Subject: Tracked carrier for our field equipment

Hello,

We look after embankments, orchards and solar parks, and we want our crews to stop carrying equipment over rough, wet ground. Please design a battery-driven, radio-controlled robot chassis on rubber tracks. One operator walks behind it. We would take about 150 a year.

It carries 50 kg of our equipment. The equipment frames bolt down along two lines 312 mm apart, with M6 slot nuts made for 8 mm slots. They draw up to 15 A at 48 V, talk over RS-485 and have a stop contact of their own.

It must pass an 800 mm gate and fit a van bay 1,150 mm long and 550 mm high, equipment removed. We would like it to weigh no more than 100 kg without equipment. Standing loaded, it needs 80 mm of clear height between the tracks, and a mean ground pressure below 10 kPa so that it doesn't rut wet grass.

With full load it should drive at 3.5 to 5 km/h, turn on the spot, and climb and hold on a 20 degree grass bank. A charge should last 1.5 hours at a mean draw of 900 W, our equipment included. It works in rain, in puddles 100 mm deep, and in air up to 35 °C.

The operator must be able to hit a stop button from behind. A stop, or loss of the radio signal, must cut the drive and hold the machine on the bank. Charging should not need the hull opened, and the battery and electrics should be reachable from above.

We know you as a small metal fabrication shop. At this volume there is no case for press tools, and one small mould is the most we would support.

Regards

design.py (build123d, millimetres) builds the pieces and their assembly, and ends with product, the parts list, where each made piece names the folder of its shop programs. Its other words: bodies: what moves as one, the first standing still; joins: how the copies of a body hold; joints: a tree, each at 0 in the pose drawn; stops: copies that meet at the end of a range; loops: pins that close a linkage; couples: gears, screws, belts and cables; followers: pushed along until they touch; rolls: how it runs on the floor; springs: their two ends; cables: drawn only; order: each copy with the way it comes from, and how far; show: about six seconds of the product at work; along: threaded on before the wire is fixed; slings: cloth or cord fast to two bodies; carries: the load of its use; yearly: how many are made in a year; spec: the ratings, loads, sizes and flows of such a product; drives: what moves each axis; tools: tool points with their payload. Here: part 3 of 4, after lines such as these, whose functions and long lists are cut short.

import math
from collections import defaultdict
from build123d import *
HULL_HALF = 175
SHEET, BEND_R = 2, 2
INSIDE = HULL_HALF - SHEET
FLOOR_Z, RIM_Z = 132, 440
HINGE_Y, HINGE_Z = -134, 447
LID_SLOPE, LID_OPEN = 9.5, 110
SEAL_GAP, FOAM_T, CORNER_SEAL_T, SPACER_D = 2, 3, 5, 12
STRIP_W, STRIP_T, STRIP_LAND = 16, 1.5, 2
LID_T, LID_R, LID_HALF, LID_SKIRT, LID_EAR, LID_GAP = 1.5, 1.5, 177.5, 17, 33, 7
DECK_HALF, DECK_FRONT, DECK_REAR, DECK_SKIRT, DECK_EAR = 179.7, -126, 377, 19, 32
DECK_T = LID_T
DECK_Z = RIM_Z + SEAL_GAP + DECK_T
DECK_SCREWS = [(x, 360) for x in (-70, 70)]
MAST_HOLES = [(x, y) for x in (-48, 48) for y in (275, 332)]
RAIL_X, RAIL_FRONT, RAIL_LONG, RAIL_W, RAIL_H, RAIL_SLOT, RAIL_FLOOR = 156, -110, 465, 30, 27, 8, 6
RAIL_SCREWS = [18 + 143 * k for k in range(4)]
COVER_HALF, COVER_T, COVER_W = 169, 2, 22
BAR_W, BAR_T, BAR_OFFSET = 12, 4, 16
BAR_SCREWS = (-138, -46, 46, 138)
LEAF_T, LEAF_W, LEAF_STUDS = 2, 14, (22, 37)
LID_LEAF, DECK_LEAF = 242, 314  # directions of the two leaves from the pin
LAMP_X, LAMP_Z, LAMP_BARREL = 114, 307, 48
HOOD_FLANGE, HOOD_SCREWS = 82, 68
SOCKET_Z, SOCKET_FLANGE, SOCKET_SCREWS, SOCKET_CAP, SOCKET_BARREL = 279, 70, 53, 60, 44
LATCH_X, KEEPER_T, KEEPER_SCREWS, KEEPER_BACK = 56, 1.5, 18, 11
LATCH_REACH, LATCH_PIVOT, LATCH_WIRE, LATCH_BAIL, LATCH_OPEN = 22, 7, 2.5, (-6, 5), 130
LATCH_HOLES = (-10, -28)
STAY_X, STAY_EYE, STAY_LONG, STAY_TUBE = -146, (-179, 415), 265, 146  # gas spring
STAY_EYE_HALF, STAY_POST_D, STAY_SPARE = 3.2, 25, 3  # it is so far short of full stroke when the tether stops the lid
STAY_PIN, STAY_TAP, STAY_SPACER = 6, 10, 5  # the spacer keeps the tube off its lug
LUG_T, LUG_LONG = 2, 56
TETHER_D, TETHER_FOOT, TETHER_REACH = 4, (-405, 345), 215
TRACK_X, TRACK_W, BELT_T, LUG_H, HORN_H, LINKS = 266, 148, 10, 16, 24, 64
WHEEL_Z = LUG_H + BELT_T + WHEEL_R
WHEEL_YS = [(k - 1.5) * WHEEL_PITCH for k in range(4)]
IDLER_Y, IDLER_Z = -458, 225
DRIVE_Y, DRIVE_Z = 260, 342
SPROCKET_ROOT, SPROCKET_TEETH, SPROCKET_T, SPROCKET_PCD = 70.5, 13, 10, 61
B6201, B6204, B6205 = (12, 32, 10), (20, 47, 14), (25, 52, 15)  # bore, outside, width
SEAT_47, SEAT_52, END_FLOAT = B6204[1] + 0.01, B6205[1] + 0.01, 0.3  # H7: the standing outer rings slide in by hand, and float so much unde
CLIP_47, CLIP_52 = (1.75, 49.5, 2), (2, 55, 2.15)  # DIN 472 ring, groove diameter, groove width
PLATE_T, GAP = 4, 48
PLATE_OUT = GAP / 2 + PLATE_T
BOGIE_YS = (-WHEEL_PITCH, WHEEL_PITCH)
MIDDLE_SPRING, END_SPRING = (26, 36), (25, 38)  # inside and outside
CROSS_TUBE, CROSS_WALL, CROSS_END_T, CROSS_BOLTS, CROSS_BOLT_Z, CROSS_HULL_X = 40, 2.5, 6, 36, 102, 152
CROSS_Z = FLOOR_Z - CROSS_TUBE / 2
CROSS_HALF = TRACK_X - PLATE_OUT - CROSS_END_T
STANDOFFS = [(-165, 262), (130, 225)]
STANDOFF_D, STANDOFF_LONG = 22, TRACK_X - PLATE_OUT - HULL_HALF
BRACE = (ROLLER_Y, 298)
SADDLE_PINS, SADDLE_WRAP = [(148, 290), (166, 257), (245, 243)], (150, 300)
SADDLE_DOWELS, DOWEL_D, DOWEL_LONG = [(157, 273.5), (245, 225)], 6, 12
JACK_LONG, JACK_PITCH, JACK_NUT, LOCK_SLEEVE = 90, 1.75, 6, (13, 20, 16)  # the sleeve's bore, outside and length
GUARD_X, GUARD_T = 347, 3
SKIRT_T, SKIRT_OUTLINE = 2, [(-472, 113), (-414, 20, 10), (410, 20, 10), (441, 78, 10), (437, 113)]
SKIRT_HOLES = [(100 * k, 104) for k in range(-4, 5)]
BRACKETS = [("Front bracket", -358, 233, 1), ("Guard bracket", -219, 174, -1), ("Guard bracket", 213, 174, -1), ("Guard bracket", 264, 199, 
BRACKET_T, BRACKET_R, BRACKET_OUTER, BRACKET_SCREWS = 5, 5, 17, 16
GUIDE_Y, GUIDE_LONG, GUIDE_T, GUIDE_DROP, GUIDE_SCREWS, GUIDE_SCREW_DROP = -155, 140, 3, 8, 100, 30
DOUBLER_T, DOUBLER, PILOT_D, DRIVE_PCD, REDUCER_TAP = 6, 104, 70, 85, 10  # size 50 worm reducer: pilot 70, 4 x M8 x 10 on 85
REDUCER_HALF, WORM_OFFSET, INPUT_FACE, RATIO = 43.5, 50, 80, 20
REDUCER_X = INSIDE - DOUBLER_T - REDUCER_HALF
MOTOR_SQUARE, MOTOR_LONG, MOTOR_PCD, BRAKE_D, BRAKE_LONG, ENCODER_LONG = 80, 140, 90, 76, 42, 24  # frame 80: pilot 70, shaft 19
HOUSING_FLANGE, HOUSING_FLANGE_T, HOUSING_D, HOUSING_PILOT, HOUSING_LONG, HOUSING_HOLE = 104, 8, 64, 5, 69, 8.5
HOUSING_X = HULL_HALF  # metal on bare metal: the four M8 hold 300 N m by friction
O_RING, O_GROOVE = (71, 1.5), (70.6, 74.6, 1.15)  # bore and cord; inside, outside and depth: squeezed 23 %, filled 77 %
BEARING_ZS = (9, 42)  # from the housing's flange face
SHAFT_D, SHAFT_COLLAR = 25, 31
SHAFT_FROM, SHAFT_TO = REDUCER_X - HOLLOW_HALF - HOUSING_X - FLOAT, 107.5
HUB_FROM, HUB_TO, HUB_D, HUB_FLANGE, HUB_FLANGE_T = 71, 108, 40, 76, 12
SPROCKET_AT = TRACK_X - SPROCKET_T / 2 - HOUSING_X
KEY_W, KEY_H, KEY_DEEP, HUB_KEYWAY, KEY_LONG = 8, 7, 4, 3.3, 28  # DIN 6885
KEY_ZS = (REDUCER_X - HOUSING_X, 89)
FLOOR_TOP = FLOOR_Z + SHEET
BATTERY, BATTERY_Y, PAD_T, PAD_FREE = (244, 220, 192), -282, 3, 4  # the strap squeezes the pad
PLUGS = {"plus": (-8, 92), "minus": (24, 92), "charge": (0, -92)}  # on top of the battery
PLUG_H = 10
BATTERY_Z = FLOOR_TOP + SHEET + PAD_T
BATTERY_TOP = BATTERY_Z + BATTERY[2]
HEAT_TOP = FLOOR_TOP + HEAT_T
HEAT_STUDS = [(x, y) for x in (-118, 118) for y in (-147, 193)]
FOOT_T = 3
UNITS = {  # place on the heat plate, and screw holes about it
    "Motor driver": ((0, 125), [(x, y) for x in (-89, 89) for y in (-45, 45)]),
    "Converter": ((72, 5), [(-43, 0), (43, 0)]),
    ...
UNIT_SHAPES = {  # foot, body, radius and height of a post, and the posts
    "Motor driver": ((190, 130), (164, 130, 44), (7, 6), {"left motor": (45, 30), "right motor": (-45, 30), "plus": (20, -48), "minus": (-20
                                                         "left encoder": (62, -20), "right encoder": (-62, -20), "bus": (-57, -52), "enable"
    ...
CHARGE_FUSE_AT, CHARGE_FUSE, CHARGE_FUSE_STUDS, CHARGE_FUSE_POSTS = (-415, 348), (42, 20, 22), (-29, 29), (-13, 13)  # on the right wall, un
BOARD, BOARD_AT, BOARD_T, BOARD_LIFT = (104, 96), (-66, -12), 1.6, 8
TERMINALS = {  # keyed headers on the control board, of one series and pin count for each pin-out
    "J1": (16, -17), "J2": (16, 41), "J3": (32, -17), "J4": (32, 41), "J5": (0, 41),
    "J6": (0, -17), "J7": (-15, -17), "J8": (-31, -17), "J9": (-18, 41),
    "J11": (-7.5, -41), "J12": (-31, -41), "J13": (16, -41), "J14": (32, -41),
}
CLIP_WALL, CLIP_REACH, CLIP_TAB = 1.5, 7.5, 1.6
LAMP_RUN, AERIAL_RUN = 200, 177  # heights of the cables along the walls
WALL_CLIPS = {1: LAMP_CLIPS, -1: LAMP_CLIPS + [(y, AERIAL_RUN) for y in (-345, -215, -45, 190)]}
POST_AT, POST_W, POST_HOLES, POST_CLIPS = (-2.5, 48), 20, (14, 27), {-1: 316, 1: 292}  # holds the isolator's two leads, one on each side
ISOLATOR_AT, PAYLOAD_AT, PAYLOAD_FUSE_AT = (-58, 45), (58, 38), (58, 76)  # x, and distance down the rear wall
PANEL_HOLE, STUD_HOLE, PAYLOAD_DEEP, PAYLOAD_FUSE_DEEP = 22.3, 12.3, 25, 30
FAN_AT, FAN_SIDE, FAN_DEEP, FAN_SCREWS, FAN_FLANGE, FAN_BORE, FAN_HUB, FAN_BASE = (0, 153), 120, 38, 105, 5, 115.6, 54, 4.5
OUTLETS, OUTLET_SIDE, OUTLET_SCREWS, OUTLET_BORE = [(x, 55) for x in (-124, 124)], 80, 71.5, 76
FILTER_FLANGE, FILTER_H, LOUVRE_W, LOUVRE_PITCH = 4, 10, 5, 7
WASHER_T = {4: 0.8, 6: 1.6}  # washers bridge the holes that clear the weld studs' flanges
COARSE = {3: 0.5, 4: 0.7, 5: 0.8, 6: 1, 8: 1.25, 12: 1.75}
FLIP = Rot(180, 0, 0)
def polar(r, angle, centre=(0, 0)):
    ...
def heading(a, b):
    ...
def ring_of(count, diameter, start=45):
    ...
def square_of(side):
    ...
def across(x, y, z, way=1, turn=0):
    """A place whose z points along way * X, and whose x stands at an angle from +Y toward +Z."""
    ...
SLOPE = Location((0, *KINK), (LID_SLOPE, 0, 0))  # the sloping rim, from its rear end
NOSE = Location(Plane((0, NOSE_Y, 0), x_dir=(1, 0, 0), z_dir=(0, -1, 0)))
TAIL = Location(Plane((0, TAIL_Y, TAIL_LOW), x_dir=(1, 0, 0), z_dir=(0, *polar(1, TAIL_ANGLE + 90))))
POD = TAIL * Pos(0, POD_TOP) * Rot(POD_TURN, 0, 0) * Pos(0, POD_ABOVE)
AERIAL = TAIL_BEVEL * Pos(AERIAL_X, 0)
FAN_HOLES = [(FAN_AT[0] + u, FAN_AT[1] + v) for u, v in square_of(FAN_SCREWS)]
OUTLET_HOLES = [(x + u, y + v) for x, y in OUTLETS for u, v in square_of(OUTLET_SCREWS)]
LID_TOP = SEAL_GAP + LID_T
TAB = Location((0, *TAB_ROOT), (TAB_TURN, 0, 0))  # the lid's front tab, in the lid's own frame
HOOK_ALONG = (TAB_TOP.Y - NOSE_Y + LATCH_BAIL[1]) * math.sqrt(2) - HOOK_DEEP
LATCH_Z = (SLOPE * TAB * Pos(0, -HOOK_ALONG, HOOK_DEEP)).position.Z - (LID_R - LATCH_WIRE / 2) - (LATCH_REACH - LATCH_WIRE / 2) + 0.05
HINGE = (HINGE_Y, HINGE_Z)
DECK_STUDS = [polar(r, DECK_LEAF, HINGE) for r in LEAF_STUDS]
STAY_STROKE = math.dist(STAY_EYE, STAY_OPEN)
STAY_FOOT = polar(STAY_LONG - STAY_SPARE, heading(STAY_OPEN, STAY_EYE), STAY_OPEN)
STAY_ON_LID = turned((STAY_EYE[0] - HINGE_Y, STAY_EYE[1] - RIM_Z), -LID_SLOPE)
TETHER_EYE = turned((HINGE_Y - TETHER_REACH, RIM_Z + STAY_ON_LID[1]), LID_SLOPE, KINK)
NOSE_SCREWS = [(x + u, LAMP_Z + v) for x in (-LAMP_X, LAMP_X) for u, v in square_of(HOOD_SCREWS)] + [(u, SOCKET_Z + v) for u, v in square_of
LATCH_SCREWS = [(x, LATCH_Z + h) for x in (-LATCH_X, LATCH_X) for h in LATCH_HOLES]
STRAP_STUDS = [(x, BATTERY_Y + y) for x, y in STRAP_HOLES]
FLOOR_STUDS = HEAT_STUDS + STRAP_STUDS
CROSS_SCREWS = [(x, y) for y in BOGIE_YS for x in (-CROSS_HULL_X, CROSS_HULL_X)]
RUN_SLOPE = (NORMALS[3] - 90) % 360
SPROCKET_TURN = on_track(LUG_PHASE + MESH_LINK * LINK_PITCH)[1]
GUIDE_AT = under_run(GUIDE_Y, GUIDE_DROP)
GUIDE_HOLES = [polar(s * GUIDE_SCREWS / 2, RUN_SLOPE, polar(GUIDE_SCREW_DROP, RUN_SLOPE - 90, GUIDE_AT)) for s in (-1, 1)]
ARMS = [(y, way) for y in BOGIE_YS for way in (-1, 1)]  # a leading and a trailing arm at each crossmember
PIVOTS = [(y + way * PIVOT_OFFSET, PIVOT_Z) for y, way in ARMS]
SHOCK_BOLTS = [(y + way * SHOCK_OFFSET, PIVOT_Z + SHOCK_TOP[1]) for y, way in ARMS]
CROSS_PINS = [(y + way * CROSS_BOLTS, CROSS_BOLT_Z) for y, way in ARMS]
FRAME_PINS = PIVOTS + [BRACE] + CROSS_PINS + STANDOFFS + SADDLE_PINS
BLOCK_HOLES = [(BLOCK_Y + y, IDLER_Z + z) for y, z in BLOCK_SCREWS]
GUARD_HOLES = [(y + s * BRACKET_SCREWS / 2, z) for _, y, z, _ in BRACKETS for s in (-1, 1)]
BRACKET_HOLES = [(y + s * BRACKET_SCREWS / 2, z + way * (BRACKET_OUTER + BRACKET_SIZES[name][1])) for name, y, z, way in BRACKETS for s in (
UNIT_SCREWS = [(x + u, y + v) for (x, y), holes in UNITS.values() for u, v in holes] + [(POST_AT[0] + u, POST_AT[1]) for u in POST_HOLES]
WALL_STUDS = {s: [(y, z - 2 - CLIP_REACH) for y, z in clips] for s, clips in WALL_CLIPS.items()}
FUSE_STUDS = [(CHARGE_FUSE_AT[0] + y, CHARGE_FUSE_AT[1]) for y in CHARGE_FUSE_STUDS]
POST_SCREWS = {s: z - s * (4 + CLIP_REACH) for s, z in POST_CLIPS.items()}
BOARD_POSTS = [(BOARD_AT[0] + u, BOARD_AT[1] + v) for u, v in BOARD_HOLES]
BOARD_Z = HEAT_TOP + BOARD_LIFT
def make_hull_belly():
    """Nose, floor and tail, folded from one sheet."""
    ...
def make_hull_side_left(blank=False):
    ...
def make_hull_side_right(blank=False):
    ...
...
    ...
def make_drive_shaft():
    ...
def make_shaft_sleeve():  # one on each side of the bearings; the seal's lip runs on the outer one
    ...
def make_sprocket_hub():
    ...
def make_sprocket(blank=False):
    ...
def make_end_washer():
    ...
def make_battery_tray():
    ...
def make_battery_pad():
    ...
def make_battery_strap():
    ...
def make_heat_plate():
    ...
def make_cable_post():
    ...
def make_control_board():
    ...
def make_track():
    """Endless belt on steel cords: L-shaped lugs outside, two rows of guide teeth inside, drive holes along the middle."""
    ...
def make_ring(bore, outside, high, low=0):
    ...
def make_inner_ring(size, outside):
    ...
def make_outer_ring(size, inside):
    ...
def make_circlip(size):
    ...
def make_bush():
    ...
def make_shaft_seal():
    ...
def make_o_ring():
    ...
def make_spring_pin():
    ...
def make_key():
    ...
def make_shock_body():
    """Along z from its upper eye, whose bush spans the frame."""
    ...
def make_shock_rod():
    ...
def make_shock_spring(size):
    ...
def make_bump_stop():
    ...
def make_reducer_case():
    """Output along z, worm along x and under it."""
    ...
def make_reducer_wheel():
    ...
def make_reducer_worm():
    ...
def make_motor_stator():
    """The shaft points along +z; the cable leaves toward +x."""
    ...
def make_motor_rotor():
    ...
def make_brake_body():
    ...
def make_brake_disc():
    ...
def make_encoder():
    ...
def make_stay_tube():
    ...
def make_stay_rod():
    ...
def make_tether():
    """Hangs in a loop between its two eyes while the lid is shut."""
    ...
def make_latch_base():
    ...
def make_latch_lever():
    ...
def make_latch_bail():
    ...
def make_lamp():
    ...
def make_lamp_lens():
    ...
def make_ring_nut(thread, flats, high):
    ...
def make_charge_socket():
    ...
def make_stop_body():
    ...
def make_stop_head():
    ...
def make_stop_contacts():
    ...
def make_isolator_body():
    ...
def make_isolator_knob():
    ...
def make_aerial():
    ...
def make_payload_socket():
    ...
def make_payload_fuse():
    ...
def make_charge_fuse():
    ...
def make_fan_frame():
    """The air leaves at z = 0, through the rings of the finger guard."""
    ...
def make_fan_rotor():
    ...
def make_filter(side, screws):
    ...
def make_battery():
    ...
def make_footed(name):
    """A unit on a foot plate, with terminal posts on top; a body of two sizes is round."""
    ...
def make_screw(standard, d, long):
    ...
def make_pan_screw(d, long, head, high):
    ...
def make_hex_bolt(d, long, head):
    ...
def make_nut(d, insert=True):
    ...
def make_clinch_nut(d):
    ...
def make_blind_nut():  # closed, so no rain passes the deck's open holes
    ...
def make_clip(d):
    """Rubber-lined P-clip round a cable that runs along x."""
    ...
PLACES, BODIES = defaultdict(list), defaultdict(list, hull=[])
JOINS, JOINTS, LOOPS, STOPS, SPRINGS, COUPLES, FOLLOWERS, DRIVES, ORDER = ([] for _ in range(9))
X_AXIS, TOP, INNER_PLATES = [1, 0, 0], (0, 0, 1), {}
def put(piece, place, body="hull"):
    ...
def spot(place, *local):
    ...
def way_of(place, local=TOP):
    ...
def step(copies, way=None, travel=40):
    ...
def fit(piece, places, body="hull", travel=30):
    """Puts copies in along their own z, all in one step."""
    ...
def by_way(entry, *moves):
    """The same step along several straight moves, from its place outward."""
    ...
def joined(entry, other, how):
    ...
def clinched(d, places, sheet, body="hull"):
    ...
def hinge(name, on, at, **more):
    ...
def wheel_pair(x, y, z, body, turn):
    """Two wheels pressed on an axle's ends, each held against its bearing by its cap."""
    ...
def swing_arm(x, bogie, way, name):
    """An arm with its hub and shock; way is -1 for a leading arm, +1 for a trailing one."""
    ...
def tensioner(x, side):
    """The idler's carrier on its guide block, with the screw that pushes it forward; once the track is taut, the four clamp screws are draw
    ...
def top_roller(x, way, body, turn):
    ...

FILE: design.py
def track_frame(s, side):
    """One side's running gear, built up on its outer plate."""
    x, out, inward = s * TRACK_X, (s, 0, 0), (-s, 0, 0)
    face = lambda u, points, way: [across(x + s * u, *p, s * way) for p in points]
    outer, inner = (put("Frame plate", across(x + s * u - PLATE_T / 2, 0, 0)) for u in (PLATE_OUT - PLATE_T / 2, PLATE_T / 2 - PLATE_OUT))
    INNER_PLATES[s] = inner
    arms = [swing_arm(x, y, way, f"{side} {k + 1}") for k, (y, way) in enumerate(ARMS)]
    slide, idler, screw = tensioner(x, side)
    (outer_stub, outer_roller), (inner_stub, inner_roller) = (top_roller(x, s * way, f"{side} {which} roller", 25 * way) for way, which in ((1, "outer"), (-1, "inner")))
    ORDER.append({"group": f"{side} inner plate", "steps": [step(inner), *inner_stub]})
    steps = [step(outer), *outer_stub, fit("Frame pin", face(GAP / 2, FRAME_PINS, -1), travel=55), fit("Screw M8x16", face(PLATE_OUT, FRAME_PINS, 1)),
             step(f"@{slide}", inward, 110), fit("Screw M8x20", face(PLATE_OUT, BLOCK_HOLES, 1)), step(f"@{screw}", (0, 1, 0), 70)]
    steps += [step(f"@{arm}", inward, 110) for arm, _ in arms]
    steps += [step(f"@{side} inner plate", inward, 60), fit("Screw M8x16", face(-PLATE_OUT, PIVOTS + [BRACE], -1)), fit("Screw M8x20", face(-PLATE_OUT, BLOCK_HOLES, -1)),
              fit("Bolt M8x70", face(PLATE_OUT, SHOCK_BOLTS, 1), travel=80), fit("Lock nut M8", face(-PLATE_OUT, SHOCK_BOLTS, -1)), *outer_roller, *inner_roller]
    guide = across(x + s * PLATE_OUT, *GUIDE_AT, s, RUN_SLOPE + 90 - 90 * s)
    steps += [fit("Track guide", [guide]), fit("Screw M4x8", face(PLATE_OUT + GUIDE_T, GUIDE_HOLES, 1))]
    for name, y, z, way in BRACKETS:
        steps.append(fit(name, [across(x + s * PLATE_OUT, y, z + way * BRACKET_OUTER, s, 90 - 90 * s * way)]))
    steps.append(fit("Screw M4x10", face(PLATE_OUT + BRACKET_T, BRACKET_HOLES, 1), travel=12))
    wheels = {}
    for (y, z), body, turn in zip([(y, WHEEL_Z) for y in WHEEL_YS] + [(IDLER_Y, IDLER_Z)], [a[1] for a in arms] + [idler], (5, 0, 28, 50, 20)):
        more, wheels[body] = wheel_pair(x, y, z, body, turn)
        steps += more
    ORDER.append({"group": f"{side} frame", "steps": steps})
    spacers = face(-PLATE_OUT - STANDOFF_LONG, STANDOFFS, 1)
    ORDER.extend([step(f"@{side} frame", out, 120), fit("Screw M8x20", face(-PLATE_OUT - CROSS_END_T, CROSS_PINS, -1)), step([put("Standoff", p) for p in spacers], TOP, 250),
                  by_way(fit("Washer M8", [p * FLIP * Pos(0, 0, SHEET) for p in spacers]), (-s * 60, 0, 0), (0, 0, 250)),
                  by_way(fit("Bolt M8x80", [p * FLIP * Pos(0, 0, SHEET + 1.6) for p in spacers]), (-s * 125, 0, 0), (0, 0, 250))])
    wheels.update({f"{side} {which} roller": [f"Roller-{len(PLACES['Roller']) - k}"] for k, which in enumerate(("inner", "outer"))})
    return wheels


def motor_place(s):
    return Location(Plane((s * REDUCER_X, DRIVE_Y - INPUT_FACE, DRIVE_Z - WORM_OFFSET), x_dir=(-s, 0, 0), z_dir=(0, 1, 0)))


def drive(s, side):
    """Geared motor inside the wall; housing, shaft and sprocket outside."""
    shaft_body, rotor_body, out = f"{side} sprocket", f"{side} rotor", (s, 0, 0)
    at, still, motor = across(s * HOUSING_X, DRIVE_Y, DRIVE_Z, s, SPROCKET_TURN), across(s * HOUSING_X, DRIVE_Y, DRIVE_Z, s), motor_place(s)
    up = lambda z, place=at: place * Pos(0, 0, z)
    reducer = [put("Reducer case", across(s * REDUCER_X, DRIVE_Y, DRIVE_Z)), put("Reducer wheel", up(KEY_ZS[0]), shaft_body), put("Reducer worm", motor, rotor_body)]
    unit = [put("Motor stator", motor), put("Motor rotor", motor, rotor_body), put("Brake", motor), put("Brake disc", motor, rotor_body), put("Encoder", motor)]
    ORDER.append({"group": f"{side} geared motor", "steps": [step(reducer), step(unit, (0, -1, 0), 50), fit("Bolt M5x20", [motor * Pos(*p, -9) * FLIP for p in ring_of(4, MOTOR_PCD)])]})
    housing, shaft = put("Drive housing", still), put("Drive shaft", at, shaft_body)
    rings = [[put("Drive bearing outer", up(z)), put("Drive bearing inner", up(z), shaft_body)] for z in BEARING_ZS]
    JOINS.extend([pair[1], shaft, "press"] for pair in rings)
    keys = [put("Key", at * Location((SHAFT_D / 2 - KEY_DEEP, 0, z), (0, 90, 0)), shaft_body) for z in KEY_ZS]
    JOINS.extend([key, shaft, "press"] for key in keys)
    clip, seal = put("Circlip 52", up(BEARING_ZS[0] - END_FLOAT - CLIP_52[0])), put("Shaft seal", up(HOUSING_LONG - 1) * FLIP)
    JOINS.extend([[clip, housing, "snap"], [seal, housing, "press"]])
    ORDER.append({"group": f"{side} shaft", "steps": [step(shaft), step(rings[0], (-s, 0, 0), 130), fit("Drive spacer", [up(BEARING_ZS[0] + B6205[2])], travel=100), step(rings[1], out, 80)]})
    ORDER.append({"group": f"{side} housing", "steps": [step(housing), step(f"@{side} shaft", (-s, 0, 0), 130), step(clip, (-s, 0, 0), 120), step(put("Shaft sleeve", at, shaft_body), out, 60), step(seal, out, 60),
                                                        step(put("Shaft sleeve", up(BEARING_ZS[0] - HUB_FROM), shaft_body), (-s, 0, 0), 120),
                                                        step(keys, way_of(at, (1, 0, 0)), 15), step(put("O-ring", up(O_GROOVE[2] / 2, still)), (-s, 0, 0), 110)]})
    sprocket, saddle = put("Sprocket", up(SPROCKET_AT), shaft_body), put("Saddle", across(s * (TRACK_X - PLATE_OUT - PLATE_T / 2) - PLATE_T / 2, 0, 0))
    on_saddle = lambda points, x: [across(s * (TRACK_X - PLATE_OUT - x), *p, -s) for p in points]
    inboard = lambda entry: by_way(entry, (-s * 32, 0, 0), (0, -70, 0), (0, 0, 230))
    ORDER.append({"group": f"{side} sprocket", "steps": [step(put("Sprocket hub", at, shaft_body)), step(sprocket, out),
                                                         fit("Sprocket screw", [at * Pos(*p, SPROCKET_AT + SPROCKET_T) for p in ring_of(4, SPROCKET_PCD)], shaft_body)]})
    ORDER.extend([{"put": [f"@{side} geared motor"], "path": [[-s * 40, 0, 0], [0, 0, 230]]}, step(f"@{side} housing", out, 230),
                  fit("Bolt M8x25", [still * Pos(*p, HOUSING_FLANGE_T) for p in ring_of(4, DRIVE_PCD)], travel=40),
                  by_way(step(saddle), (-s * 25, 0, 0), (0, -3, -6), (0, -55, 0), (0, 0, 230)),
                  inboard(fit("Washer M8", on_saddle(SADDLE_PINS, PLATE_T))), inboard(fit("Screw M8x20", on_saddle(SADDLE_PINS, PLATE_T + 1.6))),
                  inboard(joined(joined(fit("Spring pin", on_saddle(SADDLE_DOWELS, 0)), saddle, "press"), INNER_PLATES[s], "press")),
                  step(f"@{side} sprocket", out, 80),
                  fit("End washer", [up(HUB_TO)], shaft_body), fit("Screw M8x16", [up(HUB_TO + PLATE_T)], shaft_body),
                  *[by_way(fit(piece, [up(SHAFT_FROM - z) * FLIP], shaft_body), (-s * 30, 0, 0), (0, 0, 130)) for piece, z in (("End washer", 0), ("Screw M8x16", PLATE_T))]])
    hinge(shaft_body, "hull", spot(at))
    hinge(rotor_body, "hull", spot(motor), axis=[0, 1, 0])
    COUPLES.append({"follows": rotor_body, "drive": shaft_body, "ratio": RATIO, "between": [reducer[2], reducer[1]], "unit": True})
    # 1 kW at 3000 rpm through 20:1 at 78 %: 50 N m at 150 rpm, which is 4.3 km/h; the driver's 50 A give 95 N m
    DRIVES.append({"joint": shaft_body, "by": unit[:2], "rated": 50, "peak": 95, "speed": 900, "brake": True})
    return sprocket


def build_hull():
    belly, walls = put("Hull belly", Pos()), {1: put("Hull side left", Pos()), -1: put("Hull side right", Pos())}
    ORDER.extend([step(belly), clinched(6, [Pos(*p, RIM_Z - SHEET) * FLIP for p in DECK_SCREWS], belly),
                  by_way(clinched(4, [NOSE * Pos(*p, -SHEET) * FLIP for p in NOSE_SCREWS], belly), (0, 70, 0), (0, 0, 250)),
                  by_way(clinched(3, [NOSE * Pos(*p, -SHEET) * FLIP for p in LATCH_SCREWS], belly), (0, 70, 0), (0, 0, 250)),
                  by_way(clinched(4, [TAIL * Pos(*p, -SHEET) * FLIP for p in OUTLET_HOLES], belly), (0, -33, 12), (0, -50, 0), (0, 0, 250)),
                  joined(fit("Weld stud M6", [Pos(*p, FLOOR_TOP) for p in FLOOR_STUDS]), belly, "weld"), joined(step(put("Stop pod", POD), way_of(TAIL)), belly, "weld")])
    for s, wall in walls.items():  # corner seams welded through; doublers, strips and tray stitch welded
        ORDER.extend([{"group": wall, "steps": [step(wall), clinched(6, [Pos(s * RAIL_X, RAIL_FRONT + y, RIM_Z - SHEET) * FLIP for y in RAIL_SCREWS], wall),
                                                joined(fit("Weld stud M4", [across(s * INSIDE, *p, -s) for p in WALL_STUDS[s] + FUSE_STUDS * (s < 0)]), wall, "weld"),
                                                joined(step(put("Tail strip", across(s * (HULL_HALF + STRIP_T / 2) - STRIP_T / 2, 0, 0)), (s, 0, 0)), wall, "weld"),
                                                joined(fit("Stay post", [across(s * INSIDE, *(TETHER_FOOT if s > 0 else STAY_FOOT), -s)]), wall, "weld"),
                                                joined(fit("Doubler", [across(s * INSIDE, DRIVE_Y, DRIVE_Z, -s)]), wall, "weld")]}, step(f"@{wall}", (s, 0, 0), 60)])
        JOINS.append([wall, belly, "weld"])
    ORDER.append(joined(fit("Battery tray", [Pos(0, BATTERY_Y, FLOOR_TOP)], travel=330), belly, "weld"))
    for y in BOGIE_YS:
        tube = put("Crossmember", Pos(0, y, CROSS_Z))
        ends = [joined(fit("Crossmember end", [across(s * CROSS_HALF, y, CROSS_Z, s, 90 - 90 * s)]), tube, "weld") for s in (1, -1)]
        ORDER.extend([{"group": tube, "steps": [step(tube), *ends]}, step(f"@{tube}", (0, 0, -1))])
    ORDER.append(fit("Screw M8x16", [Pos(*p, FLOOR_Z - CROSS_WALL) * FLIP for p in CROSS_SCREWS], travel=60))
    for s in walls:
        ORDER.extend(by_way(fit(piece, [Pos(s * CROSS_HULL_X, y, z) for y in BOGIE_YS]), (0, 0, 50), (-s * 40, 0, 0), (0, 0, 280)) for piece, z in (("Washer M8", FLOOR_TOP), ("Lock nut M8", FLOOR_TOP + 1.6)))
    return belly, walls

def fit_rear_wall():
    outward, inward, isolator, fan = way_of(TAIL), way_of(TAIL * FLIP), TAIL * Pos(ISOLATOR_AT), TAIL * Pos(*FAN_AT, -SHEET - FAN_DEEP)
    button = [put("Stop button body", POD), put("Stop button head", POD, "stop button")]
    switch = [put("Isolator body", isolator), put("Isolator knob", isolator, "isolator")]
    from_inside = lambda entry, at, depth: by_way(entry, [round(depth * v, 2) for v in way_of(at * FLIP)], (0, -70, 0), (0, 0, 230))
    ORDER.extend([step(button, way_of(POD)), from_inside(fit("Panel nut M22", [POD * FLIP * Pos(0, 0, SHEET)]), POD, 100), from_inside(step(put("Stop button contacts", POD * Rot(0, 0, 90))), POD, 85),
                  step(switch, inward, 45), fit("Panel nut M22", [isolator])])
    for piece, at, nut in (("Aerial", AERIAL, "Panel nut M12"), ("Payload socket", TAIL * Pos(PAYLOAD_AT), "Panel nut M22"), ("Payload fuse", TAIL * Pos(PAYLOAD_FUSE_AT), "Panel nut M12")):
        ORDER.extend([fit(piece, [at], travel=40), from_inside(fit(nut, [at * FLIP * Pos(0, 0, SHEET)]), at, 35)])
    ORDER.extend([by_way(step([put("Fan frame", fan), put("Fan rotor", fan, "fan")]), (0, -130, 46), (0, 0, 280)),
                  fit("Fan filter", [TAIL * Pos(FAN_AT)]), fit("Screw M4x20", [TAIL * Pos(*p, FILTER_FLANGE) for p in FAN_HOLES]),
                  *[by_way(fit("Lock nut M4", [TAIL * Pos(*p, -SHEET - FAN_FLANGE) * FLIP for p in FAN_HOLES if p[0] * s > 0]), [14 * v for v in inward], (s * 45, 0, 0), (0, -120, 0), (0, 0, 300)) for s in (1, -1)],
                  fit("Outlet filter", [TAIL * Pos(p) for p in OUTLETS]), fit("Screw M4x10", [TAIL * Pos(*p, FILTER_FLANGE) for p in OUTLET_HOLES])])
    JOINTS.extend([{"name": "stop button", "type": "slide", "on": "hull", "moves": "stop button", "at": spot(POD), "axis": way_of(POD * FLIP), "range": [0, 5], "holds_by": button},
                   {"name": "isolator", "type": "hinge", "on": "hull", "moves": "isolator", "at": spot(isolator), "axis": outward, "range": [0, 90], "holds_by": switch}])
    hinge("fan", "hull", spot(fan), axis=outward)


def fit_electrics():
    plate = put("Heat plate", Pos(0, 0, FLOOR_TOP))
    faces, clips = {-1: POST_AT[0], 1: POST_AT[0] + FOOT_T}, []
    for s, z in POST_CLIPS.items():
        clips += [fit("Clip 8", [across(faces[s], POST_AT[1], z, s)]), fit("Screw M4x10", [across(faces[s] + s * CLIP_TAB, POST_AT[1], POST_SCREWS[s], s)]),
                  fit("Lock nut M4", [across(faces[-s], POST_AT[1], POST_SCREWS[s], -s)])]
    for s, places in WALL_CLIPS.items():
        ORDER.extend([by_way(fit("Clip 4", [across(s * INSIDE, *p, -s, 90 + 90 * s) for p in places]), (-s * 50, 0, 0), (0, 0, 300)),
                      by_way(fit("Washer M4", [across(s * (INSIDE - CLIP_TAB), *p, -s) for p in WALL_STUDS[s]]), (-s * 50, 0, 0), (0, 0, 300)),
                      by_way(fit("Lock nut M4", [across(s * (INSIDE - CLIP_TAB - WASHER_T[4]), *p, -s) for p in WALL_STUDS[s]]), (-s * 50, 0, 0), (0, 0, 300))])
    ORDER.extend(by_way(entry, (60, 0, 0), (0, 60, 0), (0, 0, 150)) for entry in (
        fit("Charge fuse", [across(-INSIDE, *CHARGE_FUSE_AT)]), fit("Washer M4", [across(CLIP_TAB - INSIDE, *p) for p in FUSE_STUDS]),
        fit("Lock nut M4", [across(CLIP_TAB + WASHER_T[4] - INSIDE, *p) for p in FUSE_STUDS])))
    ORDER.append({"group": "electrics", "steps": [
        step(plate), joined(step([put("Board post", Pos(*p, FLOOR_TOP)) for p in BOARD_POSTS], (0, 0, -1), 20), plate, "press"),
        *[fit(name, [Pos(*at, HEAT_TOP)]) for name, (at, _) in UNITS.items()], fit("Cable post", [Pos(*POST_AT, HEAT_TOP)]), fit("Screw M4x8", [Pos(*p, HEAT_TOP + FOOT_T) for p in UNIT_SCREWS]),
        fit("Control board", [Pos(*BOARD_AT, BOARD_Z)]), fit("Screw M3x6", [Pos(*p, BOARD_Z + BOARD_T) for p in BOARD_POSTS]), *clips]})
    ORDER.extend([step("@electrics", TOP, 330), fit("Washer M6", [Pos(*p, HEAT_TOP) for p in HEAT_STUDS]), fit("Lock nut M6", [Pos(*p, HEAT_TOP + WASHER_T[6]) for p in HEAT_STUDS])])
    fit_rear_wall()
    for x in (-LAMP_X, LAMP_X):
        at = NOSE * Pos(x, LAMP_Z)
        flange, lamp = put("Hood flange", at), [put("Lamp", at), put("Lamp lens", at)]
        ORDER.extend([step(lamp, way_of(at), 50), by_way(fit("Lamp ring", [at * FLIP * Pos(0, 0, SHEET)]), (0, 42, 0), (-x / 3, 0, 0), (0, 40, 0), (0, 0, 200)),
                      {"group": flange, "steps": [step(flange), joined(fit("Lamp hood", [at * Pos(0, 0, SHEET)]), flange, "weld")]}, step(f"@{flange}", way_of(at)),
                      fit("Screw M4x8", [at * Pos(*p, SHEET) for p in square_of(HOOD_SCREWS)])])
    socket = NOSE * Pos(0, SOCKET_Z)
    ORDER.extend([fit("Charge socket", [socket], travel=40), fit("Screw M4x10", [socket * Pos(*p, 5) for p in square_of(SOCKET_SCREWS)])])


def fit_battery():
    ORDER.extend([joined(fit("Battery pad", [Pos(0, BATTERY_Y, FLOOR_TOP + SHEET)], travel=330), "Battery tray-1", "glue"), fit("Battery", [Pos(0, BATTERY_Y, BATTERY_Z)], travel=330),
                  fit("Battery strap", [Pos(0, BATTERY_Y, FLOOR_TOP)], travel=330), fit("Washer M6", [Pos(*p, FLOOR_TOP + SHEET) for p in STRAP_STUDS], travel=330),
                  fit("Lock nut M6", [Pos(*p, FLOOR_TOP + SHEET + WASHER_T[6]) for p in STRAP_STUDS], travel=330)])


def close_hull(belly, walls):
    ORDER.extend([joined(fit("Deck seal", [Pos(0, 0, RIM_Z)]), walls[1], "glue"), joined(fit("Lid seal", [SLOPE]), walls[1], "glue")])
    deck, lid = put("Deck", Pos()), put("Lid", SLOPE, "lid")
    deck_steps = [step(deck), clinched(4, [Pos(x, HINGE_Y + BAR_OFFSET, DECK_Z - DECK_T) * FLIP for x in BAR_SCREWS], deck),
                  joined(fit("Blind nut M4", [Pos(*p, DECK_Z - DECK_T) * FLIP for p in MAST_HOLES], travel=8), deck, "press")]
    inside = STAY_X + STAY_EYE_HALF
    lugs = [put("Stay lug", SLOPE * Pos(inside + STAY_SPACER, STAY_ON_LID[0], SEAL_GAP), "lid"), put("Stay lug", SLOPE * Pos(-inside, -TETHER_REACH, SEAL_GAP) * Rot(0, 0, 180), "lid")]
    lid_steps = [step(lid), joined(step(lugs, way_of(SLOPE * FLIP)), lid, "weld"), clinched(4, [SLOPE * Pos(x, -BAR_OFFSET, SEAL_GAP) * FLIP for x in BAR_SCREWS], lid, "lid")]
    hinge_steps, keepers = [], []
    for s in (1, -1):
        out, on_lid = (s, 0, 0), [polar(r, LID_LEAF, HINGE) for r in LEAF_STUDS]
        deck_steps.append(joined(step([put("Stud M4x10", across(s * (DECK_HALF - DECK_T), *p, s)) for p in DECK_STUDS], (-s, 0, 0), 15), deck, "press"))
        lid_steps.append(joined(step([put("Stud M4x10", across(s * (LID_HALF - LID_T), *p, s), "lid") for p in on_lid], (-s, 0, 0), 15), lid, "press"))
        leaves = [put("Hinge leaf", across(s * LID_HALF, *HINGE, s, LID_LEAF), "lid"), put("Hinge leaf", across(s * DECK_HALF, *HINGE, s, DECK_LEAF))]
        ORDER.append({"group": leaves[0], "steps": [step(leaves[0]), step(leaves[1], out), fit("Screw M5x12", [across(s * (DECK_HALF + LEAF_T), *HINGE, s)]), fit("Lock nut M5", [across(s * LID_HALF, *HINGE, -s)])]})
        hinge_steps += [step(f"@{leaves[0]}", out), fit("Lock nut M4", [across(s * (LID_HALF + LEAF_T), *p, s) for p in on_lid], "lid"),
                        fit("Lock nut M4", [across(s * (DECK_HALF + LEAF_T), *p, s) for p in DECK_STUDS])]
        at = SLOPE * TAB * Pos(s * LATCH_X, -HOOK_ALONG)
        keepers.append(put("Keeper", at, "lid"))
        lid_steps += [clinched(3, [at * Pos(u * KEEPER_SCREWS / 2, KEEPER_BACK, -LID_T) * FLIP for u in (-1, 1)], lid, "lid"),
                      step(keepers[-1], way_of(at)), fit("Keeper screw", [at * Pos(u * KEEPER_SCREWS / 2, KEEPER_BACK, KEEPER_T) for u in (-1, 1)], "lid")]
    spacers = [Pos(s * RAIL_X, RAIL_FRONT + y, RIM_Z) for s in (1, -1) for y in RAIL_SCREWS] + [Pos(*p, RIM_Z) for p in DECK_SCREWS]
    corners = [Location((s * (COVER_HALF - 6), HINGE_Y + 0.5, RIM_Z - 0.4), (LID_SLOPE / 2, 0, 0)) for s in (1, -1)]
    ORDER.extend([{"group": "deck", "steps": deck_steps}, {"group": "lid", "steps": lid_steps}, step("@lid", TOP, 100), fit("Seal spacer", spacers),
                  *[joined(step(put("Corner seal", at), TOP), wall, "glue") for at, wall in zip(corners, walls.values())],
                  step("@deck", TOP, 60), fit("Rail", [Pos(s * RAIL_X, RAIL_FRONT, DECK_Z) for s in (1, -1)]),
                  fit("Rail screw", [Pos(s * RAIL_X, RAIL_FRONT + y, DECK_Z + RAIL_FLOOR) for s in (1, -1) for y in RAIL_SCREWS], travel=50),
                  fit("Deck screw", [Pos(*p, DECK_Z) for p in DECK_SCREWS]), *hinge_steps])
    cover = put("Hinge cover", Pos())
    ORDER.append(step(cover, TOP))
    for at, body in ((SLOPE * Pos(0, -BAR_OFFSET, LID_TOP + COVER_T), "lid"), (Pos(0, HINGE_Y + BAR_OFFSET, DECK_Z + COVER_T), "hull")):
        ORDER.extend([fit("Cover bar", [at], body), fit("Screw M4x10", [at * Pos(x, 0, BAR_T) for x in BAR_SCREWS], body)])
    undone = {}
    for s, side, keeper in zip((1, -1), ("left", "right"), keepers):
        at, lever, bail = NOSE * Pos(s * LATCH_X, LATCH_Z) * Rot(0, 0, 90), f"{side} latch", f"{side} bail"
        parts = [put("Latch base", at), put("Latch lever", at, lever), put("Latch bail", at, bail)]
        ORDER.extend([{"put": parts, "path": [[0, 0, 7], [0, -30, 0]]}, fit("Screw M3x6", [at * Pos(x, 0, 1) for x in LATCH_HOLES], travel=6)])
        hinge(lever, "hull", spot(at, 0, 0, LATCH_PIVOT), axis=[-1, 0, 0], range=[0, LATCH_OPEN], holds_by=[parts[2], keeper])
        hinge(bail, lever, spot(at, LATCH_BAIL[0], 0, LATCH_BAIL[1]), range=[0, 160])
        FOLLOWERS.append({"joint": bail, "between": [parts[2], keeper, lid, belly], "toward": -1})
        undone[lever] = LATCH_OPEN
    return cover, undone


def fit_stays(cover, undone):
    """Tether and gas spring go in last, with the lid hinged and swung open, where the spring is all but at its free length.
    It stands rod down; it leaves the unlatched lid lying, lifts it from about 25 degrees, and its oil slows the end of the swing."""
    lid_open = {"aside": {copy: [0, 0, 300] for copy in [*BODIES["lid"], cover]}}
    inside, outside = STAY_X + STAY_EYE_HALF, STAY_X - STAY_EYE_HALF
    stay = Location(Plane((STAY_X, *STAY_EYE), x_dir=X_AXIS, z_dir=(0, *polar(1, heading(STAY_EYE, STAY_FOOT)))))
    strut = [put("Gas spring tube", stay, "gas spring"), put("Gas spring rod", stay * Pos(0, 0, -STAY_STROKE - STAY_SPARE), "gas spring rod")]
    tether = put("Tether", Pos(-STAY_X, 0, 0))
    for s, parts, foot, eye, screw, spacer in ((-1, [tether], TETHER_FOOT, TETHER_EYE, "Screw M6x16", 0), (1, strut, STAY_FOOT, STAY_EYE, "Screw M6x20", STAY_SPACER)):
        steps = [by_way(step(parts), (s * 7.5, 0, 0), (0, 0, 200)), by_way(fit("Bolt M4x8", [across(s * inside, *foot, s)]), (s * 13.5, 0, 0), (0, 25 * -s, 0), (0, 0, 200))]
        if spacer:
            steps.append(step(put("Stay spacer", across(inside, *eye), "lid"), TOP, 60))
        steps += [by_way(fit(screw, [across(s * (inside + spacer + LUG_T), *eye, s)], "lid"), (s * 30, 0, 0), (0, 0, 100)),
                  by_way(fit("Lock nut M6", [across(s * outside, *eye, -s)], "lid"), (-s * 9, 0, 0), (0, -20, -10), (s * 50, 0, 0), (0, 0, 100))]
        ORDER.extend({**entry, **lid_open} for entry in steps)
    hinge("lid", "hull", (0, *HINGE), axis=[-1, 0, 0], range=[0, LID_OPEN], after=undone, holds_by=strut)
    hinge("gas spring rod", "hull", (STAY_X, *STAY_FOOT), range=[-25, 25])
    JOINTS.append({"name": "gas spring", "type": "slide", "on": "gas spring rod", "moves": "gas spring", "at": spot(stay), "axis": way_of(stay * FLIP), "range": [0, round(STAY_STROKE + STAY_SPARE, 2)]})
    LOOPS.append({"between": ["gas spring", "lid"], "at": [STAY_X, *STAY_EYE], "axis": X_AXIS})
    return tether


def fit_track(s, side, sprocket, wheels):
    track = put("Track", Pos(s * TRACK_X, 0, 0))
    ORDER.append({"put": [track], "in_place": "wound"})
    COUPLES.extend({"follows": body, "drive": f"{side} sprocket", "between": [pair[0], sprocket], "belt": track} for body, pair in wheels.items())
    guard, skirt = put("Guard", across(s * (GUARD_X + GUARD_T / 2) - GUARD_T / 2, 0, 0)), put("Guard skirt", across(s * (GUARD_X - SKIRT_T / 2) - SKIRT_T / 2, 0, 0))
    on_skirt = lambda x, way: [across(s * x, *p, s * way) for p in SKIRT_HOLES]
    ORDER.extend([{"group": guard, "steps": [step(guard), step(skirt, (-s, 0, 0)), fit("Screw M4x12", on_skirt(GUARD_X + GUARD_T, 1)), fit("Washer M4", on_skirt(GUARD_X - SKIRT_T, -1)),
                                             fit("Lock nut M4", on_skirt(GUARD_X - SKIRT_T - WASHER_T[4], -1))]},
                  step(f"@{guard}", (s, 0, 0)), fit("Guard screw", [across(s * (GUARD_X + GUARD_T), *p, s) for p in GUARD_HOLES])])


SIDES = ((1, "left"), (-1, "right"))
BELLY, WALLS = build_hull()
GEAR = {side: track_frame(s, side) for s, side in SIDES}
fit_electrics()
SPROCKETS = {side: drive(s, side) for s, side in SIDES}
fit_battery()
COVER, UNDONE = close_hull(BELLY, WALLS)
TETHER = fit_stays(COVER, UNDONE)
for s, side in SIDES:
    fit_track(s, side, SPROCKETS[side], GEAR[side])


# ================================================================ harness
def cable(d, colour, *corners):
    """Straight runs through the corners, with bends of 3.6 diameters."""
    corners = [Vector(p) for p in corners]
    ways = [(b - a).normalized() for a, b in zip(corners, corners[1:])]
    points = [(corners[0], ways[0])]
    for corner, before, after in zip(corners[1:], ways, ways[1:]):
        back = 3.6 * d * math.tan(math.radians(before.get_angle(after)) / 2)
        points += [(corner - before * back, before), (corner + after * back, after)]
    points.append((corners[-1], ways[-1]))
    return {"d": d, "finish": f"{colour} rubber", "through": [["hull", [round(v, 2) for v in p], [round(v, 4) for v in way]] for p, way in points]}


def post(name, which):
    (x, y), (_, body, (_, high), posts) = UNITS[name][0], UNIT_SHAPES[name]
    return Vector(x + posts[which][0], y + posts[which][1], HEAT_TOP + body[-1] + high)


def header(name):
    return Vector(BOARD_AT[0] + TERMINALS[name][0], BOARD_AT[1] + TERMINALS[name][1], BOARD_Z + BOARD_T)


def plug(name):
    return Vector(PLUGS[name][0], BATTERY_Y + PLUGS[name][1], BATTERY_TOP + PLUG_H)


def rising(start, z):
    return [start, (start.X, start.Y, z)]


def arch(d, colour, start, z, end, *between):
    """Up from one terminal, across at a height and down to another."""
    return cable(d, colour, *rising(start, z), *[(*p, z) for p in between], *rising(end, z)[::-1])


def behind(place, depth, run, x=0, y=0):
    """A terminal inside the hull, and the corner where its cable turns away."""
    return [(place * Pos(x, y, -d)).position for d in (depth, depth + run)]


def harness():
    fuse, contactor, driver, converter, resistor, relay, diode, receiver = (lambda which, name=name: post(name, which) for name in (
        "Fuse holder", "Contactor", "Motor driver", "Converter", "Precharge resistor", "Precharge relay", "Return diode", "Receiver"))
    isolator, payload, payload_fuse, socket = TAIL * Pos(ISOLATOR_AT), TAIL * Pos(PAYLOAD_AT), TAIL * Pos(PAYLOAD_FUSE_AT), NOSE * Pos(0, SOCKET_Z)
    feed, switched = behind(isolator, 50, 40, y=-13), behind(isolator, 50, 40, y=13)
    stop, enable, aerial = behind(POD, 47, 12, x=-9), behind(POD, 47, 12, x=8), behind(AERIAL, 12, 30)
    charge_plus, charge_minus, interlock = behind(socket, 30, 30, x=-8), behind(socket, 30, 30, x=8), behind(socket, 30, 30, y=-13)
    fuse_in, fuse_out = (Vector(CHARGE_FUSE[2] + 4 - INSIDE, CHARGE_FUSE_AT[0] + y, CHARGE_FUSE_AT[1]) for y in CHARGE_FUSE_POSTS)
    fan = [(TAIL * Pos(FAN_AT[0] - FAN_SIDE / 2 - x, FAN_AT[1], 2 - SHEET - FAN_DEEP)).position for x in (0, 18)]
    lug = lambda at, y, x=0: at + (x, y, -4)  # a ring terminal under a post's nut
    beside_post, wall = {-1: POST_AT[0] - 4 - CLIP_WALL, 1: POST_AT[0] + FOOT_T + 4 + CLIP_WALL}, INSIDE - 2 - CLIP_WALL
    coil, lugs = Vector(UNITS["Contactor"][0][0] - 27, UNITS["Contactor"][0][1], 185), lug(contactor("in"), 0).Z
    cables = [
        arch(8, "red", plug("plus"), 375, fuse("in")),
        cable(8, "red", *rising(fuse("out"), POST_CLIPS[-1]), (beside_post[-1], 200, POST_CLIPS[-1]), *feed[::-1]),
        cable(8, "red", *switched, (beside_post[1], 200, POST_CLIPS[1]), (beside_post[1], -10, POST_CLIPS[1]), *rising(contactor("in"), POST_CLIPS[1])[::-1]),
        arch(8, "red", contactor("out"), 242, driver("plus")),
        arch(8, "black", plug("minus"), 375, driver("minus")),
        cable(4, "red", *charge_plus, (charge_plus[1].X, fuse_in.Y, fuse_in.Z), fuse_in),
        cable(4, "red", fuse_out, fuse_out + (50, 0, 0), (-45, plug("charge").Y, 366), *rising(plug("charge") - (4, 0, 0), 366)[::-1]),
        cable(4, "black", *charge_minus, (*tuple(charge_minus[1])[:2], 366), *rising(plug("charge") + (4, 0, 0), 366)[::-1]),
        cable(4, "grey", *interlock, (-70, -420, 200), (-wall, -410, AERIAL_RUN), (-wall, -175, AERIAL_RUN), (-130, -135, 188), *rising(header("J12"), 188)[::-1]),
        cable(2.5, "red", *rising(resistor("in"), lugs), lug(contactor("in"), -6)),
        arch(2.5, "red", resistor("out"), 185, relay("in")),
        cable(2.5, "red", *rising(relay("out"), lugs), lug(contactor("out"), -22), lug(contactor("out"), -6)),
        arch(3, "grey", header("J14"), 186, relay("coil"), (header("J14").X, relay("coil").Y)),
        *[cable(4, "red", *rising(diode(pole), lugs), lug(contactor(end), 6)) for pole, end in (("cathode", "in"), ("anode", "out"))],
        cable(2.5, "red", lug(contactor("in"), 0, -6), lug(contactor("in"), 0, -22), *rising(converter("plus"), lugs)[::-1]),
        cable(2.5, "black", *rising(converter("minus"), 187), (driver("minus").X, converter("minus").Y, 187), lug(driver("minus"), -7) + (0, 0, 1)),
        arch(4, "grey", converter("out"), 205, header("J1")),
        cable(4, "grey", *stop, stop[1] - (0, 50, 0), (-9, 230, 205), (-9, 57, 205), *rising(header("J2"), 205)[::-1]),
        cable(4, "grey", *enable, enable[1] - (0, 50, 0), *rising(driver("enable"), 235)[::-1]),
        cable(4, "grey", coil, coil + (-17, 0, 0), coil + (-17, 34, 0), *rising(header("J3"), coil.Z)[::-1]),
        arch(3, "black", receiver("signal"), 175, header("J8")),
        arch(4, "blue", header("J9"), 208, driver("bus")),
        cable(4, "black", *rising(receiver("aerial"), AERIAL_RUN), (-wall, -60, AERIAL_RUN), (-wall, 280, AERIAL_RUN), (-150, 340, 230), *aerial[::-1]),
        cable(3, "black", *rising(header("J13"), 232), (-30, -10, 232), (-30, 200, 232), (fan[1].X, 270, 225), *fan[::-1]),
        cable(4, "red", *[(isolator * Pos(x, 13, -46)).position for x in (4, 60)], *behind(payload_fuse, PAYLOAD_FUSE_DEEP, 25)[::-1]),
        cable(4, "red", (payload_fuse * Pos(0, -6, -22)).position, (payload * Pos(0, 11, -22)).position),
        cable(4, "black", lug(driver("minus"), 7) + (0, 0, 1), (driver("minus").X, 110, 195), (30, 210, 240), *behind(payload, PAYLOAD_DEEP, 45, y=5)[::-1]),
        cable(6, "blue", *rising(header("J11"), 265), (24, 0, 265), (24, 220, 265), *behind(payload, PAYLOAD_DEEP, 60, y=-4)[::-1]),
    ]
    for (s, side), brake_header, lamp_header in zip(SIDES, ("J4", "J5"), ("J6", "J7")):
        on_motor = lambda x, z: (motor_place(s) * Pos(x, 0, z)).position
        gland, brake, encoder = on_motor(MOTOR_SQUARE / 2 + 10, 22 - MOTOR_LONG), on_motor(BRAKE_D / 2, -MOTOR_LONG - 11), on_motor(0, -MOTOR_LONG - BRAKE_LONG - ENCODER_LONG)
        lamp, down = (NOSE * Pos(s * LAMP_X, LAMP_Z, -40)).position, s * -header("J5").X
        cables += [
            cable(9, "orange", gland, (s * 38, gland.Y, gland.Z), *rising(driver(f"{side} motor"), gland.Z)[::-1]),
            cable(5, "green", encoder, encoder + (0, -24, 0), (encoder.X, encoder.Y - 24, 225), *rising(driver(f"{side} encoder"), 225)[::-1]),
            cable(4, "grey", brake, (down, brake.Y, brake.Z), *([(down, brake.Y, 218), *rising(header(brake_header), 218)[::-1]] if s > 0 else [header(brake_header)])),
            cable(4, "black", *rising(header(lamp_header), LAMP_RUN), *[(x, -158, LAMP_RUN) for x in (header(lamp_header).X, s * wall)], (s * wall, lamp.Y + 23, LAMP_RUN), lamp + (0, 23, 0), lamp),
        ]
    return cables


def made(name, material, finish, **more):
    return name, {"folder": name.lower().replace(" ", "_"), "material": material, "finish": finish, **more}


def unit(name, material, finish, grams, **more):
    return {"bought": name, "material": material, "finish": finish, "grams": grams, **more}


def thread(male, d, pitch, start, end):
    return {"male": male, "d": d, "pitch": pitch, "from": [0, 0, start], "to": [0, 0, end]}


def copies(name, shape):
    return [shape.moved(place) for place in PLACES[name]]


BLUE, STEEL, HIGH_STEEL, STAINLESS, ALUMINIUM = "#2b8fd9 paint", "mild steel S235", "structural steel S355", "stainless steel 304", "aluminium 6061-T6"
SHOCK = "coil-over shock absorber 125 mm, stroke 21, spring 27 N/mm, 86 free and 78 fitted, with bump stop"
END_SHOCK = "coil-over shock absorber 125 mm, stroke 21, spring 95 N/mm, 86 free and 78 fitted, with bump stop"
FAN = "axial fan 120 x 120 x 38, 24 V 7 W, 185 m3/h, IP55, with finger guard"
REDUCER = "worm gearbox reducer size 50, 20:1, hollow output 25, for frame 80 motors"
MOTOR = "brushless servo motor 48 V 1 kW 3000 rpm, frame 80, with spring-applied brake 4 N m 24 V 20 W, Hall sensors and encoder"
STAY = "gas spring with eyes 6/15, stroke 100, length 265, 60 N, oil-damped at the end of its extension"
LATCH = "over-centre draw latch 60 x 22 with wire bail, 500 N"
LAMP = "LED spot lamp 24 V 6 W, M48 barrel, IP67"
STOP = "mushroom emergency stop switch for a 22 mm hole, twist release, 2 NC 6 A, IP65"
ISOLATOR = "battery isolator switch 60 V 100 A, 22 mm panel hole"
REDUCER_THREADS = [{"male": False, "d": 8, "pitch": COARSE[8], "from": [*p, s * REDUCER_HALF], "to": [*p, s * (REDUCER_HALF - REDUCER_TAP)]} for p in ring_of(4, DRIVE_PCD) for s in (-1, 1)]
REDUCER_THREADS += [{"male": False, "d": 5, "pitch": COARSE[5], "from": [-INPUT_FACE, u - WORM_OFFSET, v], "to": [14 - INPUT_FACE, u - WORM_OFFSET, v]} for u, v in ring_of(4, MOTOR_PCD)]

if __name__ == "__main__":
    assembly = Compound(children=[
        *copies("Hull belly", make_hull_belly()),  # Hull belly
        *copies("Hull side left", make_hull_side_left()),  # Hull side left
        *copies("Hull side right", make_hull_side_right()),  # Hull side right
        *copies("Tail strip", make_tail_strip()),  # Tail strip
        *copies("Stop pod", make_stop_pod()),  # Stop pod
        *copies("Doubler", make_doubler()),  # Doubler
        *copies("Battery tray", make_battery_tray()),  # Battery tray
        *copies("Lid", make_lid()),  # Lid
        *copies("Deck", make_deck()),  # Deck
        *copies("Lid seal", make_lid_seal()),  # Lid seal
        *copies("Corner seal", make_corner_seal()),  # Corner seal
        *copies("Deck seal", make_deck_seal()),  # Deck seal
        *copies("Seal spacer", make_seal_spacer()),  # Seal spacer
        *copies("Rail", make_rail()),  # Rail
        *copies("Hinge cover", make_hinge_cover()),  # Hinge cover
        *copies("Cover bar", make_cover_bar()),  # Cover bar
        *copies("Hinge leaf", make_hinge_leaf()),  # Hinge leaf
        *copies("Keeper", make_keeper()),  # Keeper
        *copies("Stay lug", make_stay_lug()),  # Stay lug
        *copies("Stay post", make_stay_post()),  # Stay post
        *copies("Lamp hood", make_lamp_hood()),  # Lamp hood
        *copies("Hood flange", make_hood_flange()),  # Hood flange
        *copies("Crossmember", make_crossmember()),  # Crossmember
        *copies("Crossmember end", make_crossmember_end()),  # Crossmember end
        *copies("Frame plate", make_frame_plate()),  # Frame plate
        *copies("Frame pin", make_frame_pin()),  # Frame pin
        *copies("Standoff", make_standoff()),  # Standoff
        *copies("Arm cheek", make_arm_cheek()),  # Arm cheek
        *copies("Pivot sleeve", make_pivot_sleeve()),  # Pivot sleeve
        *copies("Bearing boss", make_bearing_boss()),  # Bearing boss
        *copies("Wheel spacer", make_wheel_spacer()),  # Wheel spacer
        *copies("Axle", make_axle()),  # Axle
        *copies("Wheel", make_wheel()),  # Wheel
        *copies("Wheel cap", make_wheel_cap()),  # Wheel cap
        *copies("Roller", make_roller()),  # Roller
        *copies("Roller cap", make_roller_cap()),  # Roller cap
        *copies("Roller stub", make_roller_stub()),  # Roller stub
        *copies("Idler cheek", make_idler_cheek()),  # Idler cheek
        *copies("Guide block", make_guide_block()),  # Guide block
        *copies("Lock sleeve", make_lock_sleeve()),  # Lock sleeve
        *copies("Track guide", make_track_guide()),  # Track guide
        *copies("Front bracket", make_front_bracket()),  # Front bracket
        *copies("Guard bracket", make_guard_bracket()),  # Guard bracket
        *copies("Upper bracket", make_upper_bracket()),  # Upper bracket
        *copies("Guard skirt", make_guard_skirt()),  # Guard skirt
        *copies("Guard", make_guard()),  # Guard
        *copies("Drive housing", make_drive_housing()),  # Drive housing
        *copies("Drive spacer", make_drive_spacer()),  # Drive spacer
        *copies("Saddle", make_saddle()),  # Saddle
        *copies("Drive shaft", make_drive_shaft()),  # Drive shaft
        *copies("Shaft sleeve", make_shaft_sleeve()),  # Shaft sleeve
        *copies("Sprocket hub", make_sprocket_hub()),  # Sprocket hub
        *copies("Sprocket", make_sprocket()),  # Sprocket
        *copies("End washer", make_end_washer()),  # End washer
        *copies("Battery pad", make_battery_pad()),  # Battery pad
        *copies("Battery strap", make_battery_strap()),  # Battery strap
        *copies("Heat plate", make_heat_plate()),  # Heat plate
        *copies("Cable post", make_cable_post()),  # Cable post
        *copies("Control board", make_control_board()),  # Control board
        *copies("Track", make_track()),  # Track
        *copies("Wheel bearing inner", make_inner_ring(B6204, 28.6)),  # Wheel bearing inner
        *copies("Wheel bearing outer", make_outer_ring(B6204, 29.2)),  # Wheel bearing outer
        *copies("Drive bearing inner", make_inner_ring(B6205, 33.6)),  # Drive bearing inner
        *copies("Drive bearing outer", make_outer_ring(B6205, 34.2)),  # Drive bearing outer
        *copies("Roller bearing inner", make_inner_ring(B6201, 18.4)),  # Roller bearing inner
        *copies("Roller bearing outer", make_outer_ring(B6201, 19)),  # Roller bearing outer
        *copies("Circlip 47", make_circlip(CLIP_47)),  # Circlip 47
        *copies("Circlip 52", make_circlip(CLIP_52)),  # Circlip 52
        *copies("Pivot bush", make_bush()),  # Pivot bush
        *copies("Shaft seal", make_shaft_seal()),  # Shaft seal
        *copies("O-ring", make_o_ring()),  # O-ring
        *copies("Spring pin", make_spring_pin()),  # Spring pin
        *copies("Key", make_key()),  # Key
        *copies("Shock body", make_shock_body()),  # Shock body
        *copies("Shock rod", make_shock_rod()),  # Shock rod
        *copies("Shock spring", make_shock_spring(MIDDLE_SPRING)),  # Shock spring
        *copies("Bump stop", make_bump_stop()),  # Bump stop
        *copies("End shock body", make_shock_body()),  # End shock body
        *copies("End shock rod", make_shock_rod()),  # End shock rod
        *copies("End shock spring", make_shock_spring(END_SPRING)),  # End shock spring
        *copies("End bump stop", make_bump_stop()),  # End bump stop
        *copies("Reducer case", make_reducer_case()),  # Reducer case
        *copies("Reducer wheel", make_reducer_wheel()),  # Reducer wheel
        *copies("Reducer worm", make_reducer_worm()),  # Reducer worm
        *copies("Motor stator", make_motor_stator()),  # Motor stator
        *copies("Motor rotor", make_motor_rotor()),  # Motor rotor
        *copies("Brake", make_brake_body()),  # Brake
        *copies("Brake disc", make_brake_disc()),  # Brake disc
        *copies("Encoder", make_encoder()),  # Encoder
        *copies("Gas spring tube", make_stay_tube()),  # Gas spring tube
        *copies("Gas spring rod", make_stay_rod()),  # Gas spring rod
        *copies("Stay spacer", make_ring(6.4, 12, STAY_SPACER)),  # Stay spacer
        *copies("Tether", make_tether()),  # Tether
        *copies("Latch base", make_latch_base()),  # Latch base
        *copies("Latch lever", make_latch_lever()),  # Latch lever
        *copies("Latch bail", make_latch_bail()),  # Latch bail
        *copies("Lamp", make_lamp()),  # Lamp
        *copies("Lamp lens", make_lamp_lens()),  # Lamp lens
        *copies("Lamp ring", make_ring_nut(LAMP_BARREL, 55, 6)),  # Lamp ring
        *copies("Charge socket", make_charge_socket()),  # Charge socket
        *copies("Stop button body", make_stop_body()),  # Stop button body
        *copies("Stop button head", make_stop_head()),  # Stop button head
        *copies("Stop button contacts", make_stop_contacts()),  # Stop button contacts
        *copies("Isolator body", make_isolator_body()),  # Isolator body
        *copies("Isolator knob", make_isolator_knob()),  # Isolator knob
        *copies("Panel nut M22", make_ring_nut(22, 27, 6)),  # Panel nut M22
        *copies("Aerial", make_aerial()),  # Aerial
        *copies("Panel nut M12", make_ring_nut(12, 16, 4)),  # Panel nut M12
        *copies("Payload socket", make_payload_socket()),  # Payload socket
        *copies("Payload fuse", make_payload_fuse()),  # Payload fuse
        *copies("Charge fuse", make_charge_fuse()),  # Charge fuse
        *copies("Fan frame", make_fan_frame()),  # Fan frame
        *copies("Fan rotor", make_fan_rotor()),  # Fan rotor
        *copies("Fan filter", make_filter(FAN_SIDE, FAN_SCREWS)),  # Fan filter
        *copies("Outlet filter", make_filter(OUTLET_SIDE, OUTLET_SCREWS)),  # Outlet filter
        *copies("Battery", make_battery()),  # Battery

        *copies("Motor driver", make_footed("Motor driver")),  # Motor driver
        *copies("Converter", make_footed("Converter")),  # Converter
        *copies("Contactor", make_footed("Contactor")),  # Contactor
        *copies("Fuse holder", make_footed("Fuse holder")),  # Fuse holder
        *copies("Precharge resistor", make_footed("Precharge resistor")),  # Precharge resistor
        *copies("Precharge relay", make_footed("Precharge relay")),  # Precharge relay
        *copies("Return diode", make_footed("Return diode")),  # Return diode
        *copies("Receiver", make_footed("Receiver")),  # Receiver
        *copies("Clip 4", make_clip(4)),  # Clip 4
        *copies("Clip 8", make_clip(8)),  # Clip 8
        *copies("Screw M3x6", make_screw("ISO7380", 3, 6)),  # Screw M3x6
        *copies("Screw M4x8", make_screw("ISO7380", 4, 8)),  # Screw M4x8
        *copies("Screw M4x10", make_screw("ISO7380", 4, 10)),  # Screw M4x10
        *copies("Screw M4x12", make_screw("ISO7380", 4, 12)),  # Screw M4x12
        *copies("Screw M4x20", make_screw("ISO7380", 4, 20)),  # Screw M4x20
        *copies("Screw M5x12", make_screw("ISO7380", 5, 12)),  # Screw M5x12
        *copies("Screw M6x10", make_screw("ISO7380", 6, 10)),  # Screw M6x10
        *copies("Screw M6x12", make_screw("ISO7380", 6, 12)),  # Screw M6x12
        *copies("Screw M6x16", make_screw("ISO7380", 6, 16)),  # Screw M6x16
        *copies("Screw M6x20", make_screw("ISO7380", 6, 20)),  # Screw M6x20
        *copies("Screw M8x16", make_screw("ISO7380", 8, 16)),  # Screw M8x16
        *copies("Screw M8x20", make_screw("ISO7380", 8, 20)),  # Screw M8x20
        *copies("Screw M8x35", make_screw("ISO7380", 8, 35)),  # Screw M8x35
        *copies("Bolt M5x20", make_screw("ISO4762", 5, 20)),  # Bolt M5x20
        *copies("Bolt M4x8", make_hex_bolt(4, 8, 2.8)),  # Bolt M4x8
        *copies("Bolt M8x25", make_screw("ISO4762", 8, 25)),  # Bolt M8x25
        *copies("Bolt M8x70", make_screw("ISO4762", 8, 70)),  # Bolt M8x70
        *copies("Bolt M8x80", make_screw("ISO4762", 8, 80)),  # Bolt M8x80
        *copies("Guard screw", make_screw("ISO7380", 5, 8)),  # Guard screw
        *copies("Deck screw", make_screw("ISO7380", 6, 12)),  # Deck screw
        *copies("Rail screw", make_screw("ISO4762", 6, 16)),  # Rail screw
        *copies("Sprocket screw", make_screw("ISO7380", 8, 20)),  # Sprocket screw
        *copies("Cap screw", make_pan_screw(3.5, 9.5, 6.6, 2.8)),  # Cap screw
        *copies("Keeper screw", make_pan_screw(3, 5, 5.6, 2.4)),  # Keeper screw
        *copies("Tension screw", make_hex_bolt(12, JACK_LONG, 7.5)),  # Tension screw
        *copies("Nut M12", make_nut(12, insert=False)),  # Nut M12
        *copies("Lock nut M4", make_nut(4)),  # Lock nut M4
        *copies("Lock nut M5", make_nut(5)),  # Lock nut M5
        *copies("Lock nut M6", make_nut(6)),  # Lock nut M6
        *copies("Lock nut M8", make_nut(8)),  # Lock nut M8
        *copies("Clinch nut M3", make_clinch_nut(3)),  # Clinch nut M3
        *copies("Clinch nut M4", make_clinch_nut(4)),  # Clinch nut M4
        *copies("Clinch nut M6", make_clinch_nut(6)),  # Clinch nut M6
        *copies("Blind nut M4", make_blind_nut()),  # Blind nut M4
